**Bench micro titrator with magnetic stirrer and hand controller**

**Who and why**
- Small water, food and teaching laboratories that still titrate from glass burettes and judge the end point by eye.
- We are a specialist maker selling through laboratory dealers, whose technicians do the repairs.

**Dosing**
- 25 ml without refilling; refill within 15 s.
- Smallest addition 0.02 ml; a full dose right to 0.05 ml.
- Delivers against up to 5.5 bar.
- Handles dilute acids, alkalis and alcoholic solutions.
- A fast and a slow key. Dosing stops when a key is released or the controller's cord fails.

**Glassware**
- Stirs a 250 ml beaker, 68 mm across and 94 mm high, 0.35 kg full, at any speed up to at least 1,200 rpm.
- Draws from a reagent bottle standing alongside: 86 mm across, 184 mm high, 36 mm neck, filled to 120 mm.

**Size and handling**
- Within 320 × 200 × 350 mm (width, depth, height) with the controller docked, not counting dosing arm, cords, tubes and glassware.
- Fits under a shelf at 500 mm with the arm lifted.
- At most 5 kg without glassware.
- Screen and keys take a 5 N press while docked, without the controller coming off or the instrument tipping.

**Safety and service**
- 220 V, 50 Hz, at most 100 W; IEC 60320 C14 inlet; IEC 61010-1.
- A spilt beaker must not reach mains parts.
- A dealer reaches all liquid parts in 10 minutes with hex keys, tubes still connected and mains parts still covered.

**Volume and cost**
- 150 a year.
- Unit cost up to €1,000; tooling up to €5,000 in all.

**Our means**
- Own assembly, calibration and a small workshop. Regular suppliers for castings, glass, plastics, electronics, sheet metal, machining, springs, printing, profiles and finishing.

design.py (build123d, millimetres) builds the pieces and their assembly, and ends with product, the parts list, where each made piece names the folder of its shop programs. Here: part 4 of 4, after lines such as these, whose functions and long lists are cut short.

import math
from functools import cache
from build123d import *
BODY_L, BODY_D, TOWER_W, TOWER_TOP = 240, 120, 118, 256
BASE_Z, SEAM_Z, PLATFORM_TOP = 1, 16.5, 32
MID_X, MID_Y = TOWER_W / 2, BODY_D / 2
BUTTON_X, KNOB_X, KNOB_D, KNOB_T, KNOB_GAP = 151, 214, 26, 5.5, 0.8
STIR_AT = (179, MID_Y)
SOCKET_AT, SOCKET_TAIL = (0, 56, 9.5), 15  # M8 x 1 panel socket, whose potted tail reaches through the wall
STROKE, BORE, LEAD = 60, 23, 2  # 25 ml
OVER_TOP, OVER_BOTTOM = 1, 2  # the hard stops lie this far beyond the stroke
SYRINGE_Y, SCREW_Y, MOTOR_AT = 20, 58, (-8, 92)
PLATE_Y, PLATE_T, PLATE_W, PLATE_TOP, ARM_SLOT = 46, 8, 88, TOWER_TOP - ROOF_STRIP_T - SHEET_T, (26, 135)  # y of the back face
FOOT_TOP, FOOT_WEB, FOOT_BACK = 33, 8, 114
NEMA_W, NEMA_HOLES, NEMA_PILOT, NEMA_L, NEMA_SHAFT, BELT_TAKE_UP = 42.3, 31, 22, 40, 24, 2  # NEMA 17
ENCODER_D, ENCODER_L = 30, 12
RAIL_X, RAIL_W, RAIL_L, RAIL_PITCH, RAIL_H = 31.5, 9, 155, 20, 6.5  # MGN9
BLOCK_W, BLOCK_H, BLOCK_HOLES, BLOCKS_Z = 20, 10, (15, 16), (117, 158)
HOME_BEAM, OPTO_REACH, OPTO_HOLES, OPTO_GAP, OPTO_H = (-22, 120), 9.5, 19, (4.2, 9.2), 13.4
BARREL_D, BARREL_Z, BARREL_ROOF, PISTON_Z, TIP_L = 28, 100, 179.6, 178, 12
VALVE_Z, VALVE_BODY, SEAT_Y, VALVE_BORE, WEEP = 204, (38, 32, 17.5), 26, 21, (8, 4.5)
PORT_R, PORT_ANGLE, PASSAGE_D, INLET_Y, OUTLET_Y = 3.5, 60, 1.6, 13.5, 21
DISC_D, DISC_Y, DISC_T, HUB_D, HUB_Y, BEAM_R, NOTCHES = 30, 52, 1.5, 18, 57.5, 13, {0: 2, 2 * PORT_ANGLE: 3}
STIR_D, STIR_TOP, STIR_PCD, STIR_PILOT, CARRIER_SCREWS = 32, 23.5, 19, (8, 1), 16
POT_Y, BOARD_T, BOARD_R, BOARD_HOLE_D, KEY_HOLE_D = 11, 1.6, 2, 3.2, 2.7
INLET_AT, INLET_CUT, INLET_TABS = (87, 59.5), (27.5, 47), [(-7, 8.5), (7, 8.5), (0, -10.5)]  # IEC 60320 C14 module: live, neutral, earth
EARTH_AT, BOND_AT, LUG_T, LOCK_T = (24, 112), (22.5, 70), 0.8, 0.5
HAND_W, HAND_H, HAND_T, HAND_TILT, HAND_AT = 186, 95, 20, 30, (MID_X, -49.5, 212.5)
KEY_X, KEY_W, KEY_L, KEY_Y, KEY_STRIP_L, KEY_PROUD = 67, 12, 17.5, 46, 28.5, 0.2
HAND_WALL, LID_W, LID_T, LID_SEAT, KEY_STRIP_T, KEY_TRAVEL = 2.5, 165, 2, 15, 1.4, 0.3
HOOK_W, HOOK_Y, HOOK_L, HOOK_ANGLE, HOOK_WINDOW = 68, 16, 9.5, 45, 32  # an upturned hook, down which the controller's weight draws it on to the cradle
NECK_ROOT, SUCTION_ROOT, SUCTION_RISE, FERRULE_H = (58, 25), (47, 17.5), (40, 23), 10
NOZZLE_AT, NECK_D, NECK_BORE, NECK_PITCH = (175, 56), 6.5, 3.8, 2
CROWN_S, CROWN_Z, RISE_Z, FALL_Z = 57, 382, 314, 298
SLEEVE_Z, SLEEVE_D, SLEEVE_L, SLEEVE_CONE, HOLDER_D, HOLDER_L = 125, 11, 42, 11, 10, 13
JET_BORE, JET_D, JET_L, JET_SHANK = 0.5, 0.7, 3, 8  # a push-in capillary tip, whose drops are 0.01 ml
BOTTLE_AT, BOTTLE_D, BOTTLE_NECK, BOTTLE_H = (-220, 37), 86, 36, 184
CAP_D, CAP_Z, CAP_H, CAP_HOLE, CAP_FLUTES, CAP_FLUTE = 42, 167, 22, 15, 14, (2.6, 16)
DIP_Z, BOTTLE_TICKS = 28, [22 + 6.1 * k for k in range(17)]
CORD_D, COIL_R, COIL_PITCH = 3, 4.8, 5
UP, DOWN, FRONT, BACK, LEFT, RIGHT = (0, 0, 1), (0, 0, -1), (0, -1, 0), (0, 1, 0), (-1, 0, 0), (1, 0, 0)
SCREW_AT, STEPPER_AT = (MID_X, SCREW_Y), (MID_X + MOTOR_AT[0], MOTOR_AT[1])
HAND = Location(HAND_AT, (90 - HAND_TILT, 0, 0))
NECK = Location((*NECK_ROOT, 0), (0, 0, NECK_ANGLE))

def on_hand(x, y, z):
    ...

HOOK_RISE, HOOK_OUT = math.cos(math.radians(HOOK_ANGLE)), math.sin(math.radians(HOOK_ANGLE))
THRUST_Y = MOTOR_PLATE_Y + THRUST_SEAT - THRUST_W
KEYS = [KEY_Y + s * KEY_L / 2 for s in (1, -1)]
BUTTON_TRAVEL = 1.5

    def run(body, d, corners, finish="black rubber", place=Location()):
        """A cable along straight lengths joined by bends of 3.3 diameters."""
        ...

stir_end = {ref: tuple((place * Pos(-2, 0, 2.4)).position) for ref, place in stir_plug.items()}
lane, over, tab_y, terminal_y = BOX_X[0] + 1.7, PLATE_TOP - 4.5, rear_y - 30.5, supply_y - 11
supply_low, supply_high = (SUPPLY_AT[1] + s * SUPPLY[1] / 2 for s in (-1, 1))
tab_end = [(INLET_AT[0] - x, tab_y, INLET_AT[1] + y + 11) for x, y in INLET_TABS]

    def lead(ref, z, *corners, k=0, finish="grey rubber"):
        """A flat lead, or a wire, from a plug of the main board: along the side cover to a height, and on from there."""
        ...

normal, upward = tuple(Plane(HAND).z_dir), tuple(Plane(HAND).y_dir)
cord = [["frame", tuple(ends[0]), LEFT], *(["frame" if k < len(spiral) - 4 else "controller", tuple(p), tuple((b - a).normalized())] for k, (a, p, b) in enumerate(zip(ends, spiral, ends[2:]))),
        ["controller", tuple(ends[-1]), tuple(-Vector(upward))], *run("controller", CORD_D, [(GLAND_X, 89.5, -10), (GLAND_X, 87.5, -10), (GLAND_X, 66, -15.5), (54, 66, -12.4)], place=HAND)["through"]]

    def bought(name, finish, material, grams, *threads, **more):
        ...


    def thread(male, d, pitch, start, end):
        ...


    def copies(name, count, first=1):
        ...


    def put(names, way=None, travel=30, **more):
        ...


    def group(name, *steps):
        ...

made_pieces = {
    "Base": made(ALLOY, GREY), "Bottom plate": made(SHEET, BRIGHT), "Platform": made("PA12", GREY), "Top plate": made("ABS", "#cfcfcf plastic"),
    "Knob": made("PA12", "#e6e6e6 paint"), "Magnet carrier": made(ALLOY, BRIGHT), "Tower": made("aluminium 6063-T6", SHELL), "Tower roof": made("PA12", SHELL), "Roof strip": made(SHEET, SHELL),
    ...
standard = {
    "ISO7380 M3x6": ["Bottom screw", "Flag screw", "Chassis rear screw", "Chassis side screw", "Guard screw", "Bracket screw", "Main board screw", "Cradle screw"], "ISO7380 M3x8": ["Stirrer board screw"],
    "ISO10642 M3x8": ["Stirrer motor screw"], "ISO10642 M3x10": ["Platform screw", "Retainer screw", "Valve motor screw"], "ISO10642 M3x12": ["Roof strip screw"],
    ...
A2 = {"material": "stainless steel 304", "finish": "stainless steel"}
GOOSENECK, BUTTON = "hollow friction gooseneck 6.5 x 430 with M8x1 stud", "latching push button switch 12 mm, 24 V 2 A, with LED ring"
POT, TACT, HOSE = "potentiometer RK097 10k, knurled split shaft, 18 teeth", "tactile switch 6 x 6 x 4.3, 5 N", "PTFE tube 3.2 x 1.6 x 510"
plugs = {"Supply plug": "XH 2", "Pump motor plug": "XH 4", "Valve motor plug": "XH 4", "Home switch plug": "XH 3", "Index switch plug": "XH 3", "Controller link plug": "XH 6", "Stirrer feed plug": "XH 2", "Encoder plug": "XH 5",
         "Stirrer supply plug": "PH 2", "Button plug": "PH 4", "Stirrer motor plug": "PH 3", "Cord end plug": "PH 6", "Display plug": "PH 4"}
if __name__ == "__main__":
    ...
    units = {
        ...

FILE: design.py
        "Mains inlet": bought("snap-in mains inlet IEC C14 with fuse 2 A and rocker switch, 250 V", "black plastic", "PA6 V0", 28),
        "Mains receptacle": bought("insulated flag receptacle 4.8 x 0.8", "#b22222 plastic", "brass C260", 1),
        "Earth lug": bought("crimp ring terminal M4", "tin", "copper", 1), "Earth lock washer": bought("toothed lock washer DIN 6797 A 4.3", "zinc steel", "spring steel", 0.1),
        "Cord socket": bought("panel socket M8, 6 poles, keyed", "nickel", "brass C360", 6, thread(True, 8, 1, (0, 0, 0), (0, 0, -8)), thread(True, 8, 1, (0, 0, 10), (0, 0, 3.5))),
        "Cord plug": bought("cable plug M8, 6 poles, keyed", "black plastic", "brass C360", 6, thread(False, 8, 1, (0, 0, 3.5), (0, 0, 10))),
        "Gland": bought("cable gland M10x1.5", "black plastic", "PA6", 3, thread(True, 10, 1.5, (0, 0, 0), (0, 0, -6))),
        "Gland nut": bought("gland lock nut M10x1.5", "black plastic", "PA6", 0.5, thread(False, 10, 1.5, (0, 0, 0), (0, 0, 3))),
        "Display": bought("5 inch touch display module, serial, 5 V 2 W", "#262626 plastic", "glass", 125),
        "Key switch": bought(TACT, "black plastic", "PA6", 0.3), "Key switch plunger": bought(TACT, "black plastic", "PA6", 0.05),
        "Gooseneck stud": bought(GOOSENECK, "chrome", "stainless steel 304", 6, thread(True, 8, 1, (0, 0, 0), (0, 0, -8))),
        "Gooseneck riser": bought(GOOSENECK, "chrome", "stainless steel 304", 8), "Gooseneck bow": bought(GOOSENECK, "chrome", "stainless steel 304", 50),
        "Beaker": bought("glass beaker 250 ml, low form", "clear", "glass", 95), "Stir bar": bought("magnetic stir bar 25 x 7, PTFE coated", "white plastic", "iron alloy AlNiCo in PTFE", 4),
        "Bottle": bought("amber glass reagent bottle 86 x 184, graduated", "#5c120e plastic", "glass", 340, thread(True, BOTTLE_NECK, 4, (0, 0, BOTTLE_H), (0, 0, CAP_Z))),
        "Bottle cap": bought("open-top screw cap for the reagent bottle", "black plastic", "PP", 11, thread(False, BOTTLE_NECK, 4, (0, 0, 0), (0, 0, BOTTLE_H - CAP_Z))),
        **{name: bought(f"connector JST {kind}-pole, header with keyed plug", "white plastic", "PA6 V0", 1) for name, kind in plugs.items()}}

    carriage = [*copies("Rail block", 2), "Carriage-1", *copies("Carriage screw", 8), "Lead nut-1", *copies("Lead nut screw", 4), "Plunger arm-1", *copies("Arm screw", 4), "Home flag-1", *copies("Flag screw", 2)]
    main_plugs, stir_plugs, key_plugs = ([f"{name}-1" for name in list(plugs)[a:b]] for a, b in ((0, 8), (8, 11), (11, 13)))
    bow = ["Gooseneck bow-1", "Nozzle sleeve-1", "Tip ferrule-1", "Tip holder-1", "Dosing tip-1", "Delivery tube bow-1"]
    behind, off_the_hook = tuple(-Vector(normal)), tuple(Vector(upward) * HOOK_RISE + Vector(normal) * HOOK_OUT)
    across_neck = tuple(Plane(NECK).y_dir * -1)

    product = {
        "name": "Micro titrator",
        "yearly": 150,
        "pieces": {**{name: dict(folder=name.lower().replace(" ", "_"), **piece) for name, piece in made_pieces.items()},
                   **{name: {"bought": size, **(A2 if size.startswith("ISO") else {})} for size, names in standard.items() for name in names}, **units},
        "bodies": {
            "frame": ["Base-1"],
            "carriage": [*carriage, "Plunger-1", "Piston tip-1", "Plunger screw-1"],
            "lead screw": ["Lead screw-1", "Pulley-1", "Pulley set screw-1", "Pulley spacer-1", "Lead screw lock nut-1", "Bearing inner ring-1", "Fixed bearing inner ring-1", "Fixed bearing nut-1"],
            "pump rotor": ["Pump motor rotor-1", "Pulley-2", "Pulley set screw-2"],
            "valve": ["Valve rotor-1", "Pressure pad-1", *copies("Drive pin", 2), "Valve shaft-1", "Index disc-1", "Disc set screw-1", "Valve spring-1", "Thrust bearing-1", "Valve motor shaft-1", "Cross pin-1"],
            "stirrer": ["Stirrer rotor-1", "Magnet carrier-1", *copies("Carrier screw", 2), *copies("Stirrer magnet", 2), "Stir bar-1"],
            "knob": ["Knob-1", "Potentiometer shaft-1"],
            "button": ["Button cap-1"],
            "riser": ["Gooseneck riser-1"],
            "bow": bow,
            "controller": ["Controller front-1", "Controller back-1", *copies("Controller screw", 4), *copies("Dock magnet", 2), "Display gasket-1", "Display-1", *copies("Display screw", 4), *copies("Key strip", 2),
                           "Key board-1", *copies("Key board screw", 2), *copies("Key switch", 2), *key_plugs, "Gland-1", "Gland nut-1"],
            "fast key": ["Key-1", "Key switch plunger-1"],
            "slow key": ["Key-2", "Key switch plunger-2"]},
        "joins": [
            *([c, "Base-1", "glue"] for c in copies("Foot", 4)), ["Top plate-1", "Platform-1", "glue"],
            *([c, "Platform-1", "press"] for c in copies("Platform insert", 4)), *([c, "Tower roof-1", "press"] for c in copies("Tower insert", 2)),  # knurled inserts, melted in
            *([c, "Magnet carrier-1", "glue"] for c in copies("Stirrer magnet", 2)),
            ["Stir bar-1", "Stirrer magnet-1", "magnet"],  # the bar lies loose in the beaker and follows both magnets through plate and glass
            *([c, "Tower-1", "glue"] for c in ("Tower roof-1", "Lower slot strip-1", "Window-1", "Upper slot strip-1")), ["Grommet-1", "Roof strip-1", "snap"], ["Cable bush-1", "Base-1", "snap"],
            *([c, "Foot block-1", "press"] for c in copies("Frame dowel", 2)), *([c, "Pump plate-1", "press"] for c in ["Valve bush-1", *copies("Valve dowel", 2)]),
            *([c, "Pressure pad-1", "press"] for c in copies("Drive pin", 2)), ["Cross pin-1", "Valve motor shaft-1", "press"], *([c, "Mains inlet-1", "press"] for c in copies("Mains receptacle", 3)),
            ["Knob-1", "Potentiometer shaft-1", "press"], ["Nozzle sleeve-1", "Gooseneck bow-1", "glue"], ["Mains inlet-1", "Chassis-1", "snap"],
            *([c, "Board carrier-1", "press"] for c in copies("Standoff", 4) + copies("Clinch nut", 4)), *([c, "Chassis-1", "press"] for c in [*copies("Standoff", 4, 5), "Earth stud-1"]),  # self-clinching
            *([c, "Main board-1", "solder"] for c in main_plugs), *([c, "Stirrer board-1", "solder"] for c in [*stir_plugs, "Potentiometer-1"]),  # headers are soldered, and their plugs pull out
            *([c, "Key board-1", "solder"] for c in [*key_plugs, *copies("Key switch", 2)]),
            *([c, "Controller front-1", "glue"] for c in copies("Key strip", 2)), *([c, "Controller back-1", "glue"] for c in copies("Dock magnet", 2)),
            ["Display gasket-1", "Controller front-1", "glue"], ["Roof seal-1", "Roof strip-1", "glue"],  # both are self-adhesive
            ["Syringe barrel-1", "Syringe cap-1", "glue"], ["Syringe liner-1", "Syringe cap-1", "press"], ["Piston tip-1", "Plunger-1", "press"],  # as the syringe is sold
            ["Suction tube-1", "Tube fitting-1", "crimp"], ["Delivery tube-1", "Tube fitting-2", "crimp"], ["Delivery tube bow-1", "Tip ferrule-1", "crimp"],  # a ferrule grips the tube as its fitting is screwed down
            ["Suction tube-1", "Septum-1", "press"], ["Dosing tip-1", "Delivery tube bow-1", "press"], ["Beaker-1", "Top plate-1", "rests"]],
        "joints": [
            {"name": "piston", "type": "slide", "on": "frame", "moves": "carriage", "at": (MID_X + RAIL_X, PLATE_Y, BLOCKS_Z[0]), "axis": UP, "range": [-STROKE - OVER_BOTTOM, OVER_TOP]},
            {"name": "lead screw", "type": "hinge", "on": "frame", "moves": "lead screw", "at": (*SCREW_AT, FOOT_TOP), "axis": UP},
            {"name": "pump rotor", "type": "hinge", "on": "frame", "moves": "pump rotor", "at": (*STEPPER_AT, FOOT_TOP), "axis": UP},
            {"name": "valve", "type": "hinge", "on": "frame", "moves": "valve", "at": (MID_X, PLATE_Y, VALVE_Z), "axis": BACK, "range": [-2 * PORT_ANGLE, 0]},
            {"name": "stirrer", "type": "hinge", "on": "frame", "moves": "stirrer", "at": (*STIR_AT, STIR_TOP), "axis": UP},
            {"name": "knob", "type": "hinge", "on": "frame", "moves": "knob", "at": (KNOB_X, POT_Y, SEAM_Z), "axis": BACK, "range": [0, 300], "holds_by": ["Potentiometer shaft-1", "Potentiometer-1"]},
            {"name": "button", "type": "slide", "on": "frame", "moves": "button", "at": (BUTTON_X, 0, SEAM_Z), "axis": BACK, "range": [0, BUTTON_TRAVEL], "holds_by": ["Button cap-1", "Button-1"]},
            # The gooseneck and the tube in it are each one length that bends anywhere
            {"name": "neck swing", "type": "hinge", "on": "frame", "moves": "riser", "at": (*NECK_ROOT, TOWER_TOP + FERRULE_H), "axis": UP, "range": [-30, 120], "after": {"neck lift": 15},
             "flexes": "Gooseneck riser-1", "holds_by": ["Gooseneck riser-1", "Gooseneck stud-1"]},
            {"name": "neck lift", "type": "hinge", "on": "riser", "moves": "bow", "at": (*NECK_ROOT, RISE_Z), "axis": across_neck, "range": [0, 60],
             "flexes": "Gooseneck bow-1", "holds_by": ["Gooseneck bow-1", "Gooseneck riser-1"]},
            {"name": "controller", "type": "slide", "on": "frame", "moves": "controller", "at": on_hand(0, HOOK_Y, -HAND_T), "axis": off_the_hook, "range": [0, 40], "loose": True},  # it hangs on a hook, and two small magnets hold its top to the steel cradle
            # A key lies on its switch, whose dome pushes it back out
            *({"name": name, "type": "slide", "on": "controller", "moves": name, "at": on_hand(KEY_X, y, 0), "axis": behind, "range": [0, KEY_TRAVEL], "holds_by": [f"Key switch plunger-{k}", f"Key switch-{k}"]}
              for k, (name, y) in enumerate(zip(("fast key", "slow key"), KEYS), 1))],
        "stops": [{"joint": "piston", "at": OVER_TOP, "between": ["Carriage-1", "Top block-1"]}, {"joint": "piston", "at": -STROKE - OVER_BOTTOM, "between": ["Carriage-1", "Foot block-1"]}],
        "couples": [{"follows": "lead screw", "drive": "piston", "ratio": -360 / LEAD, "between": ["Lead screw-1", "Lead nut-1"], "unit": True},
                    {"follows": "pump rotor", "drive": "lead screw", "between": ["Pulley-2", "Pulley-1"], "belt": "Belt-1"}],
        "springs": [{"copy": "Valve spring-1", "from": ["valve", (MID_X, HUB_Y, VALVE_Z)], "to": ["valve", (MID_X, THRUST_Y, VALVE_Z)]}],
        "drives": [{"joint": "piston", "by": ["Pump motor-1", "Pump motor rotor-1"], "rated": 306, "peak": 342, "speed": 5, "brake": False},
                   {"joint": "valve", "by": ["Valve motor-1", "Valve motor shaft-1"], "rated": 0.3, "peak": 0.45, "speed": 240, "brake": False},
                   {"joint": "stirrer", "by": ["Stirrer motor-1", "Stirrer rotor-1"], "rated": 0.015, "peak": 0.03, "speed": 9000, "brake": False}],
        "tools": [{"on": "Dosing tip-1", "at": (*NOZZLE_AT, SLEEVE_Z - HOLDER_L - JET_L), "payload_kg": 0.005}],  # the nozzle carries only the reagent in its tube; the filled beaker is the load
        "carries": [{"on": ["Top plate-1"], "newtons": 3.5}],
        "beside": ["Bottle-1"],
        # Mains 220 V 0.2 A: inlet with 2 A fuse and rocker switch -> live and neutral wires -> power supply; earth wire -> stud on the chassis, and a second wire on to the pump plate. The rocker cuts all drives.
        # 24 V 1.3 A: power supply -> main board J1 (fuse 1.5 A) -> pump driver U4 (0.527 A peak in the coils, 0.15 A from the rail, J2), valve driver A1 (0.3 A a coil, on for the half second of a change only, J3),
        # stirrer feed (0.3 A, J7), and through a 0.2 A resettable fuse, J6, the socket and the coiled cord to the key board (0.1 A, which loses 0.15 V in the cord's 1.4 ohm).
        # 5 V 1 A: converter on the main board -> microcontroller, memory, home switch (J4), index switch (J5), pump encoder (J9) and the keys' pull-ups.
        # 5 V 2 A: converter on the key board -> display (0.4 A, J2) and the keys' 1 kHz oscillator.
        # A blocked line stalls the pump below the syringe's rating: the encoder shows it within a step, and the microcontroller stops the drive and the count.
        # Stirrer board: J1 -> lit button (J2) -> motor with built-in driver (J3), whose speed input is the pulse width that the knob sets.
        # Each key passes the oscillator's pulses on through a core of its own in the cord, which a pull-up on the main board holds steady when the key is let go. The microcontroller doses only while pulses
        # arrive at 1 kHz: a core that is broken or shorted to ground, or a pulled plug, brings none, and dosing stops after 10 ms.
        "cables": [
            *(run("frame", 2.2, [(x, y, z), (x, y, z + 7.5), (end, terminal_y, z + 8), (end, terminal_y, supply_low)], colour)
              for (x, y, z), end, colour in zip(tab_end, (90, 76), ("brown rubber", "blue rubber"))),  # live and neutral
            run("frame", 2.2, [tab_end[2], (INLET_AT[0], tab_y, 85), (INLET_AT[0], 79, 96), (50, 79, 96), (46, 112.3, EARTH_AT[1]), (EARTH_AT[0] + 11, 112.3, EARTH_AT[1])], "green rubber"),  # earth
            run("frame", 2.2, [(EARTH_AT[0], 107.8, EARTH_AT[1] - 11), (EARTH_AT[0], 107.8, 92), (29, 90, 92), (29, 66, 92), (BOND_AT[0], 48.2, 92), (BOND_AT[0], 48.2, BOND_AT[1] + 11)], "green rubber"),  # earth on to the pump plate
            *(lead("J1", over, (86 - k, 73 + k, over), (86 - k, terminal_y, 225), (86 - k, terminal_y, supply_high), k=k, finish=colour) for k, colour in ((-1.25, "red rubber"), (1.25, "black rubber"))),  # 24 V and return
            lead("J2", 95, (lane, STEPPER_AT[1], 66), (lane, STEPPER_AT[1], 48), (STEPPER_AT[0] - NEMA_W / 2, STEPPER_AT[1], 48)),  # pump motor
            lead("J9", 79, (26, STEPPER_AT[1], 79), (STEPPER_AT[0] - ENCODER_D / 2, STEPPER_AT[1], 79)),  # pump encoder
            *(lead("J3", over, (MID_X + k, 59 + k, over), (MID_X + k, 97, 236), (MID_X + k, 97, VALVE_Z + 17.4), k=k) for k in (-2.5, 2.5)),  # valve motor, a pair of cores for each coil
            lead("J4", 126, (27.5, 97, HOME_BEAM[1]), (27.5, PLATE_Y + OPTO_H, HOME_BEAM[1])),  # home switch
            lead("J5", over, (47, 90, over), (54, 82, 227), (MID_X, 72, 227), (MID_X, PLATE_Y + OPTO_H, 227)),  # index switch
            lead("J6", 112, (22, 79, 98), (22, 79, 60), (21.5, 76, 45), (21.5, 76, SOCKET_AT[2]), (21.5, *SOCKET_AT[1:]), (SOCKET_TAIL, *SOCKET_AT[1:])),  # controller socket
            *(lead("J7", 112, (24 + k, 75, 98), (24 + k, 75, 60), (23.5 + k, 78.5, 45), (23.5 + k, 78.5, 6.2 + k), (106, 72, 6.2 + k), (120, 62, 8.5 + k), (148, 62, 9 + k), (160, 98 + k, 11), tuple(Vector(stir_end["J1"]) + (0, k, 0)), k=k, finish=colour)
              for k, colour in ((-1, "red rubber"), (1, "black rubber"))),  # stirrer feed: 24 V and return
            run("frame", 2.6, [(BUTTON_X, 20, SEAM_Z), (BUTTON_X, 34, 15), stir_end["J2"]]),  # button
            *(run("frame", 1.2, [(STIR_AT[0] - k, STIR_AT[1] + STIR_D / 2 - 0.1, 8.5), (STIR_AT[0] - k, stir_end["J3"][1] + k, 10), tuple(Vector(stir_end["J3"]) + (0, k, 0))], colour)
              for k, colour in ((-2, "red rubber"), (0, "black rubber"), (2, "yellow rubber"))),  # stirrer motor: 24 V, return and speed
            run("controller", 1.2, [(54, 26, -12.4), (46, 26, -12.4), (46, 45, -12), (38, 45, -12)], "grey rubber", HAND),  # display, a flat lead
            {"d": CORD_D, "finish": "black rubber", "through": cord}],  # coiled cord, six cores
        # Rail and plunger arm are each pushed against their groove's datum flank while their screws are tightened.
        # The three set screws, the lead screw's two nuts, the retainer's and the magnet carrier's screws go in with threadlocker.
        "order": [
            put("Base-1"), put("Cord socket-1", LEFT),
            put(["Stirrer motor-1", "Stirrer rotor-1"], UP), put(copies("Stirrer motor screw", 3), DOWN),
            group("speed board", put("Stirrer board-1"), put(stir_plugs, UP), put(["Potentiometer-1", "Potentiometer shaft-1"], UP), put("Potentiometer bracket-1", FRONT), put("Potentiometer nut-1", FRONT)),
            put("@speed board", UP), put([*copies("Stirrer board screw", 3), *copies("Bracket screw", 2)], UP),
            group("carrier", put("Magnet carrier-1"), put(copies("Stirrer magnet", 2), UP)), put("@carrier", UP), put(copies("Carrier screw", 2), UP),
            group("lit button", put(["Button-1", "Button lens-1", "Button cap-1"]), put("Button nut-1", BACK)), put("@lit button", UP),
            group("slide", put("Pump plate-1"), put(["Valve bush-1", *copies("Valve dowel", 2)], FRONT), put(["Rail-1", *copies("Rail block", 2)], BACK), put(copies("Rail screw", 8), FRONT)),
            group("ball screw", put(["Lead screw-1", "Lead nut-1"]), put("Carriage-1", UP, 70), put(copies("Lead nut screw", 4), DOWN, 100), put(["Bearing inner ring-1", "Bearing outer ring-1"], DOWN),
                  put("Home flag-1", LEFT), put(copies("Flag screw", 2), LEFT)),
            group("syringe", put(["Syringe barrel-1", "Syringe cap-1", "Syringe liner-1", "Plunger-1", "Piston tip-1"]), put("Sealing washer-1", UP)),
            group("rotor", put("Pressure pad-1"), put(copies("Drive pin", 2), BACK), put("Valve rotor-1", FRONT)),
            group("valve drive", put(["Valve motor-1", "Valve motor shaft-1"]), put("Cross pin-1", RIGHT), put("Valve motor plate-1", FRONT), put(copies("Valve motor screw", 4), FRONT)),
            group("pump", put("Foot block-1"), put(copies("Frame dowel", 2), FRONT), put("@slide", FRONT, 60), put(copies("Pump plate screw", 4), FRONT),
                  put("@ball screw", path=[(0, 0, 30), (0, 80, 0)]), put(copies("Carriage screw", 8), BACK), put("Plunger arm-1", FRONT), put(copies("Arm screw", 4), FRONT, 40),
                  put("Top block-1", path=[(0, 0, 19), (0, 40, 0)]), put(copies("Top block screw", 2), FRONT), put(["Fixed bearing inner ring-1", "Fixed bearing outer ring-1"], UP, 110),
                  put("Pulley spacer-1", DOWN), put("Pulley-1", DOWN), put("Lead screw lock nut-1", DOWN), put("Fixed bearing nut-1", UP, 100), put("Bearing retainer-1", UP, 100), put(copies("Retainer screw", 2), UP, 110),
                  put(["Pump motor-1", "Pump motor rotor-1"], UP, 250), put("Pulley-2", DOWN),
                  put(copies("Pulley set screw", 2), RIGHT, 60), put("Belt-1", in_place="wound"), put(copies("Pump motor screw", 4), DOWN),  # the endless belt goes on with the motor's pulley
                  put("Optical switch-1", LEFT), put(copies("Optical switch screw", 2), BACK, 80), put("Mains guard-1", UP, 220), put(copies("Guard screw", 2), UP, 220),
                  put("Earth lock washer-2", BACK, 70), put("Earth lug-3", BACK, 70), put("Earth screw-1", BACK, 80),
                  # The free spring stack leaves the thrust bearing on the shaft; the motor plate's screws draw it up by 1.9, and the valve's screws by the last 1.
                  put("Valve shaft-1", FRONT, 60), put("Index disc-1", BACK, 70), put("Disc set screw-1", RIGHT, 50), put("Optical switch-2", UP), put(copies("Optical switch screw", 2, 3), BACK, 80),
                  put("Valve spring-1", BACK, 70), put(["Thrust bearing-1", "Thrust bearing seat-1"], BACK, 60), put(copies("Spacer", 4), BACK, 80), put("@valve drive", BACK, 60), put(copies("Motor plate screw", 4), BACK, 60),
                  put("@rotor", FRONT), put("Valve housing-1", FRONT), put("Valve body-1", FRONT), put(copies("Valve washer", 4), FRONT), put(copies("Valve screw", 4), FRONT, 40),
                  put("@syringe", path=[(0, 0, -9), (0, -50, 0)], aside={c: (0, 0, -20) for c in carriage}), put("Plunger screw-1", DOWN, 90)),
            put("@pump", UP, 60), put(copies("Foot block screw", 4), DOWN), put("Cable bush-1", UP, 240),
            group("main board", put("Main board-1"), put(main_plugs, LEFT)),

            group("board carrier", put("Board carrier-1"), put(copies("Standoff", 4), RIGHT), put(copies("Clinch nut", 2), BACK, 10), put(copies("Clinch nut", 2, 3), FRONT, 10), put("@main board", LEFT), put(copies("Main board screw", 4), LEFT)),
            put("@board carrier", LEFT, 40), put(copies("Board carrier screw", 2), FRONT),
            group("chassis", put("Chassis-1"), put([*copies("Standoff", 4, 5), "Earth stud-1"], BACK), put("Power supply-1", FRONT), put(copies("Supply screw", 4), FRONT, 40), put("Mains inlet-1", BACK, 40), put(copies("Mains receptacle", 3), FRONT),
                  put("Earth lug-1", FRONT), put("Earth lock washer-1", FRONT), put("Earth nut-1", FRONT), put("Earth lug-2", FRONT), put("Earth nut-2", FRONT)),
            put("@chassis", BACK, 60), put(copies("Chassis rear screw", 6), BACK),
            put("Hood-1", UP, 240), put(copies("Chassis side screw", 3), RIGHT, 20), put("Side cover-1", FRONT, 80), put(copies("Chassis side screw", 3, 4), LEFT),  # every plug of the main board lies right behind the side cover, which slides in under the hood's lip
            group("platform", put("Platform-1"), put(copies("Platform insert", 4), DOWN), put("Top plate-1", UP)), put("@platform", UP, 40), put(copies("Platform screw", 4), DOWN), put("Knob-1", FRONT),
            put("Bottom plate-1", DOWN), put(copies("Bottom screw", 4), DOWN), put(copies("Foot", 4), DOWN),
            group("gooseneck", put("Roof strip-1"), put("Roof seal-1", FRONT, 110), put("Grommet-1", UP), put(["Gooseneck stud-1", "Gooseneck riser-1", "Gooseneck bow-1"], UP), put("Gooseneck lock washer-1", DOWN), put("Gooseneck nut-1", DOWN), put("Nozzle sleeve-1", DOWN)),
            put("@gooseneck", UP), put(copies("Roof strip screw", 2), UP),
            put("Bottle-1", UP), put("Septum-1", UP), put("Bottle cap-1", UP),
            # The fittings are started, the tubes are pushed home through them, and both are tightened in the open, before the tower slides on.
            put(copies("Tube fitting", 2), UP, 10), put("Suction tube-1", in_place="threaded"), put(["Delivery tube-1", "Delivery tube bow-1"], in_place="threaded"),
            # The ferrule goes on before the tip's barb swells the tube's free end; the holder slips over tube and tip.
            put("Tip ferrule-1", DOWN), put("Dosing tip-1", DOWN), put("Tip holder-1", DOWN),
            group("tower", put("Tower-1"), put("Tower roof-1", UP), put(copies("Tower insert", 2), UP), put("Window-1", FRONT), put(["Lower slot strip-1", "Upper slot strip-1"], FRONT),
                  put("Cradle-1", UP, 60), put(copies("Cradle screw", 2), UP)),
            put("@tower", FRONT, 130), put(copies("Tower screw", 4), BACK),
            group("key board", put("Key board-1"), put(key_plugs, behind), put([*copies("Key switch", 2), *copies("Key switch plunger", 2)], normal)),
            group("lid", put("Controller back-1"), put(copies("Dock magnet", 2), behind)),
            group("controller", put("Controller front-1"), put(copies("Key strip", 2), normal), put("Gland-1", upward), put("Gland nut-1", path=[tuple(Vector(upward) * -4), tuple(Vector(behind) * 30)]),
                  put(copies("Key", 2), behind), put("Display gasket-1", behind), put("Display-1", behind), put(copies("Display screw", 4), behind), put("@key board", behind), put(copies("Key board screw", 2), behind),
                  put("@lid", behind), put(copies("Controller screw", 4), behind)),
            put("@controller", off_the_hook, 60), put("Cord plug-1", LEFT),
            put("Beaker-1", RIGHT, 120, aside={c: (0, 0, 25) for c in bow}), put("Stir bar-1", path=[(0, 18, 0), (0, 0, 120)])],
        "show": [
            {"move": {"valve": -2 * PORT_ANGLE}, "seconds": 0.5},
            {"move": {"piston": -STROKE}, "seconds": 1.4},
            {"move": {"valve": 0, "button": BUTTON_TRAVEL}, "seconds": 0.5},
            {"move": {"knob": 180, "stirrer": 360}, "seconds": 0.6},
            {"move": {"fast key": KEY_TRAVEL, "piston": -10, "stirrer": 1800}, "seconds": 1.4, "steady": True},
            {"move": {"fast key": 0, "slow key": KEY_TRAVEL, "piston": -5, "stirrer": 2520}, "seconds": 0.7, "steady": True},
            {"move": {"slow key": 0, "neck lift": 15}, "seconds": 0.7},
            {"move": {"neck swing": 30}, "seconds": 0.6}],
        "spec": {
            "grams": 3900,
            "volts": 220, "watts": 100,
            "loads": [{"joint": "piston", "newtons": 230}],  # 5.5 bar on the piston
            "flows": [{"of": "water", "bar": 5.5, "in": (*BOTTLE_AT, DIP_Z + 2), "out": (MID_X, SYRINGE_Y, BARREL_ROOF + 2), "open": {"valve": -2 * PORT_ANGLE}, "shut": {"valve": 0}, "bore": 1.2},
                      {"of": "water", "bar": 5.5, "in": (MID_X, SYRINGE_Y, BARREL_ROOF + 2), "out": (*NOZZLE_AT, SLEEVE_Z - HOLDER_L + JET_SHANK + 2), "open": {"valve": 0}, "shut": {"valve": -2 * PORT_ANGLE}, "bore": 1.2}]},  # up to the capillary tip
    }
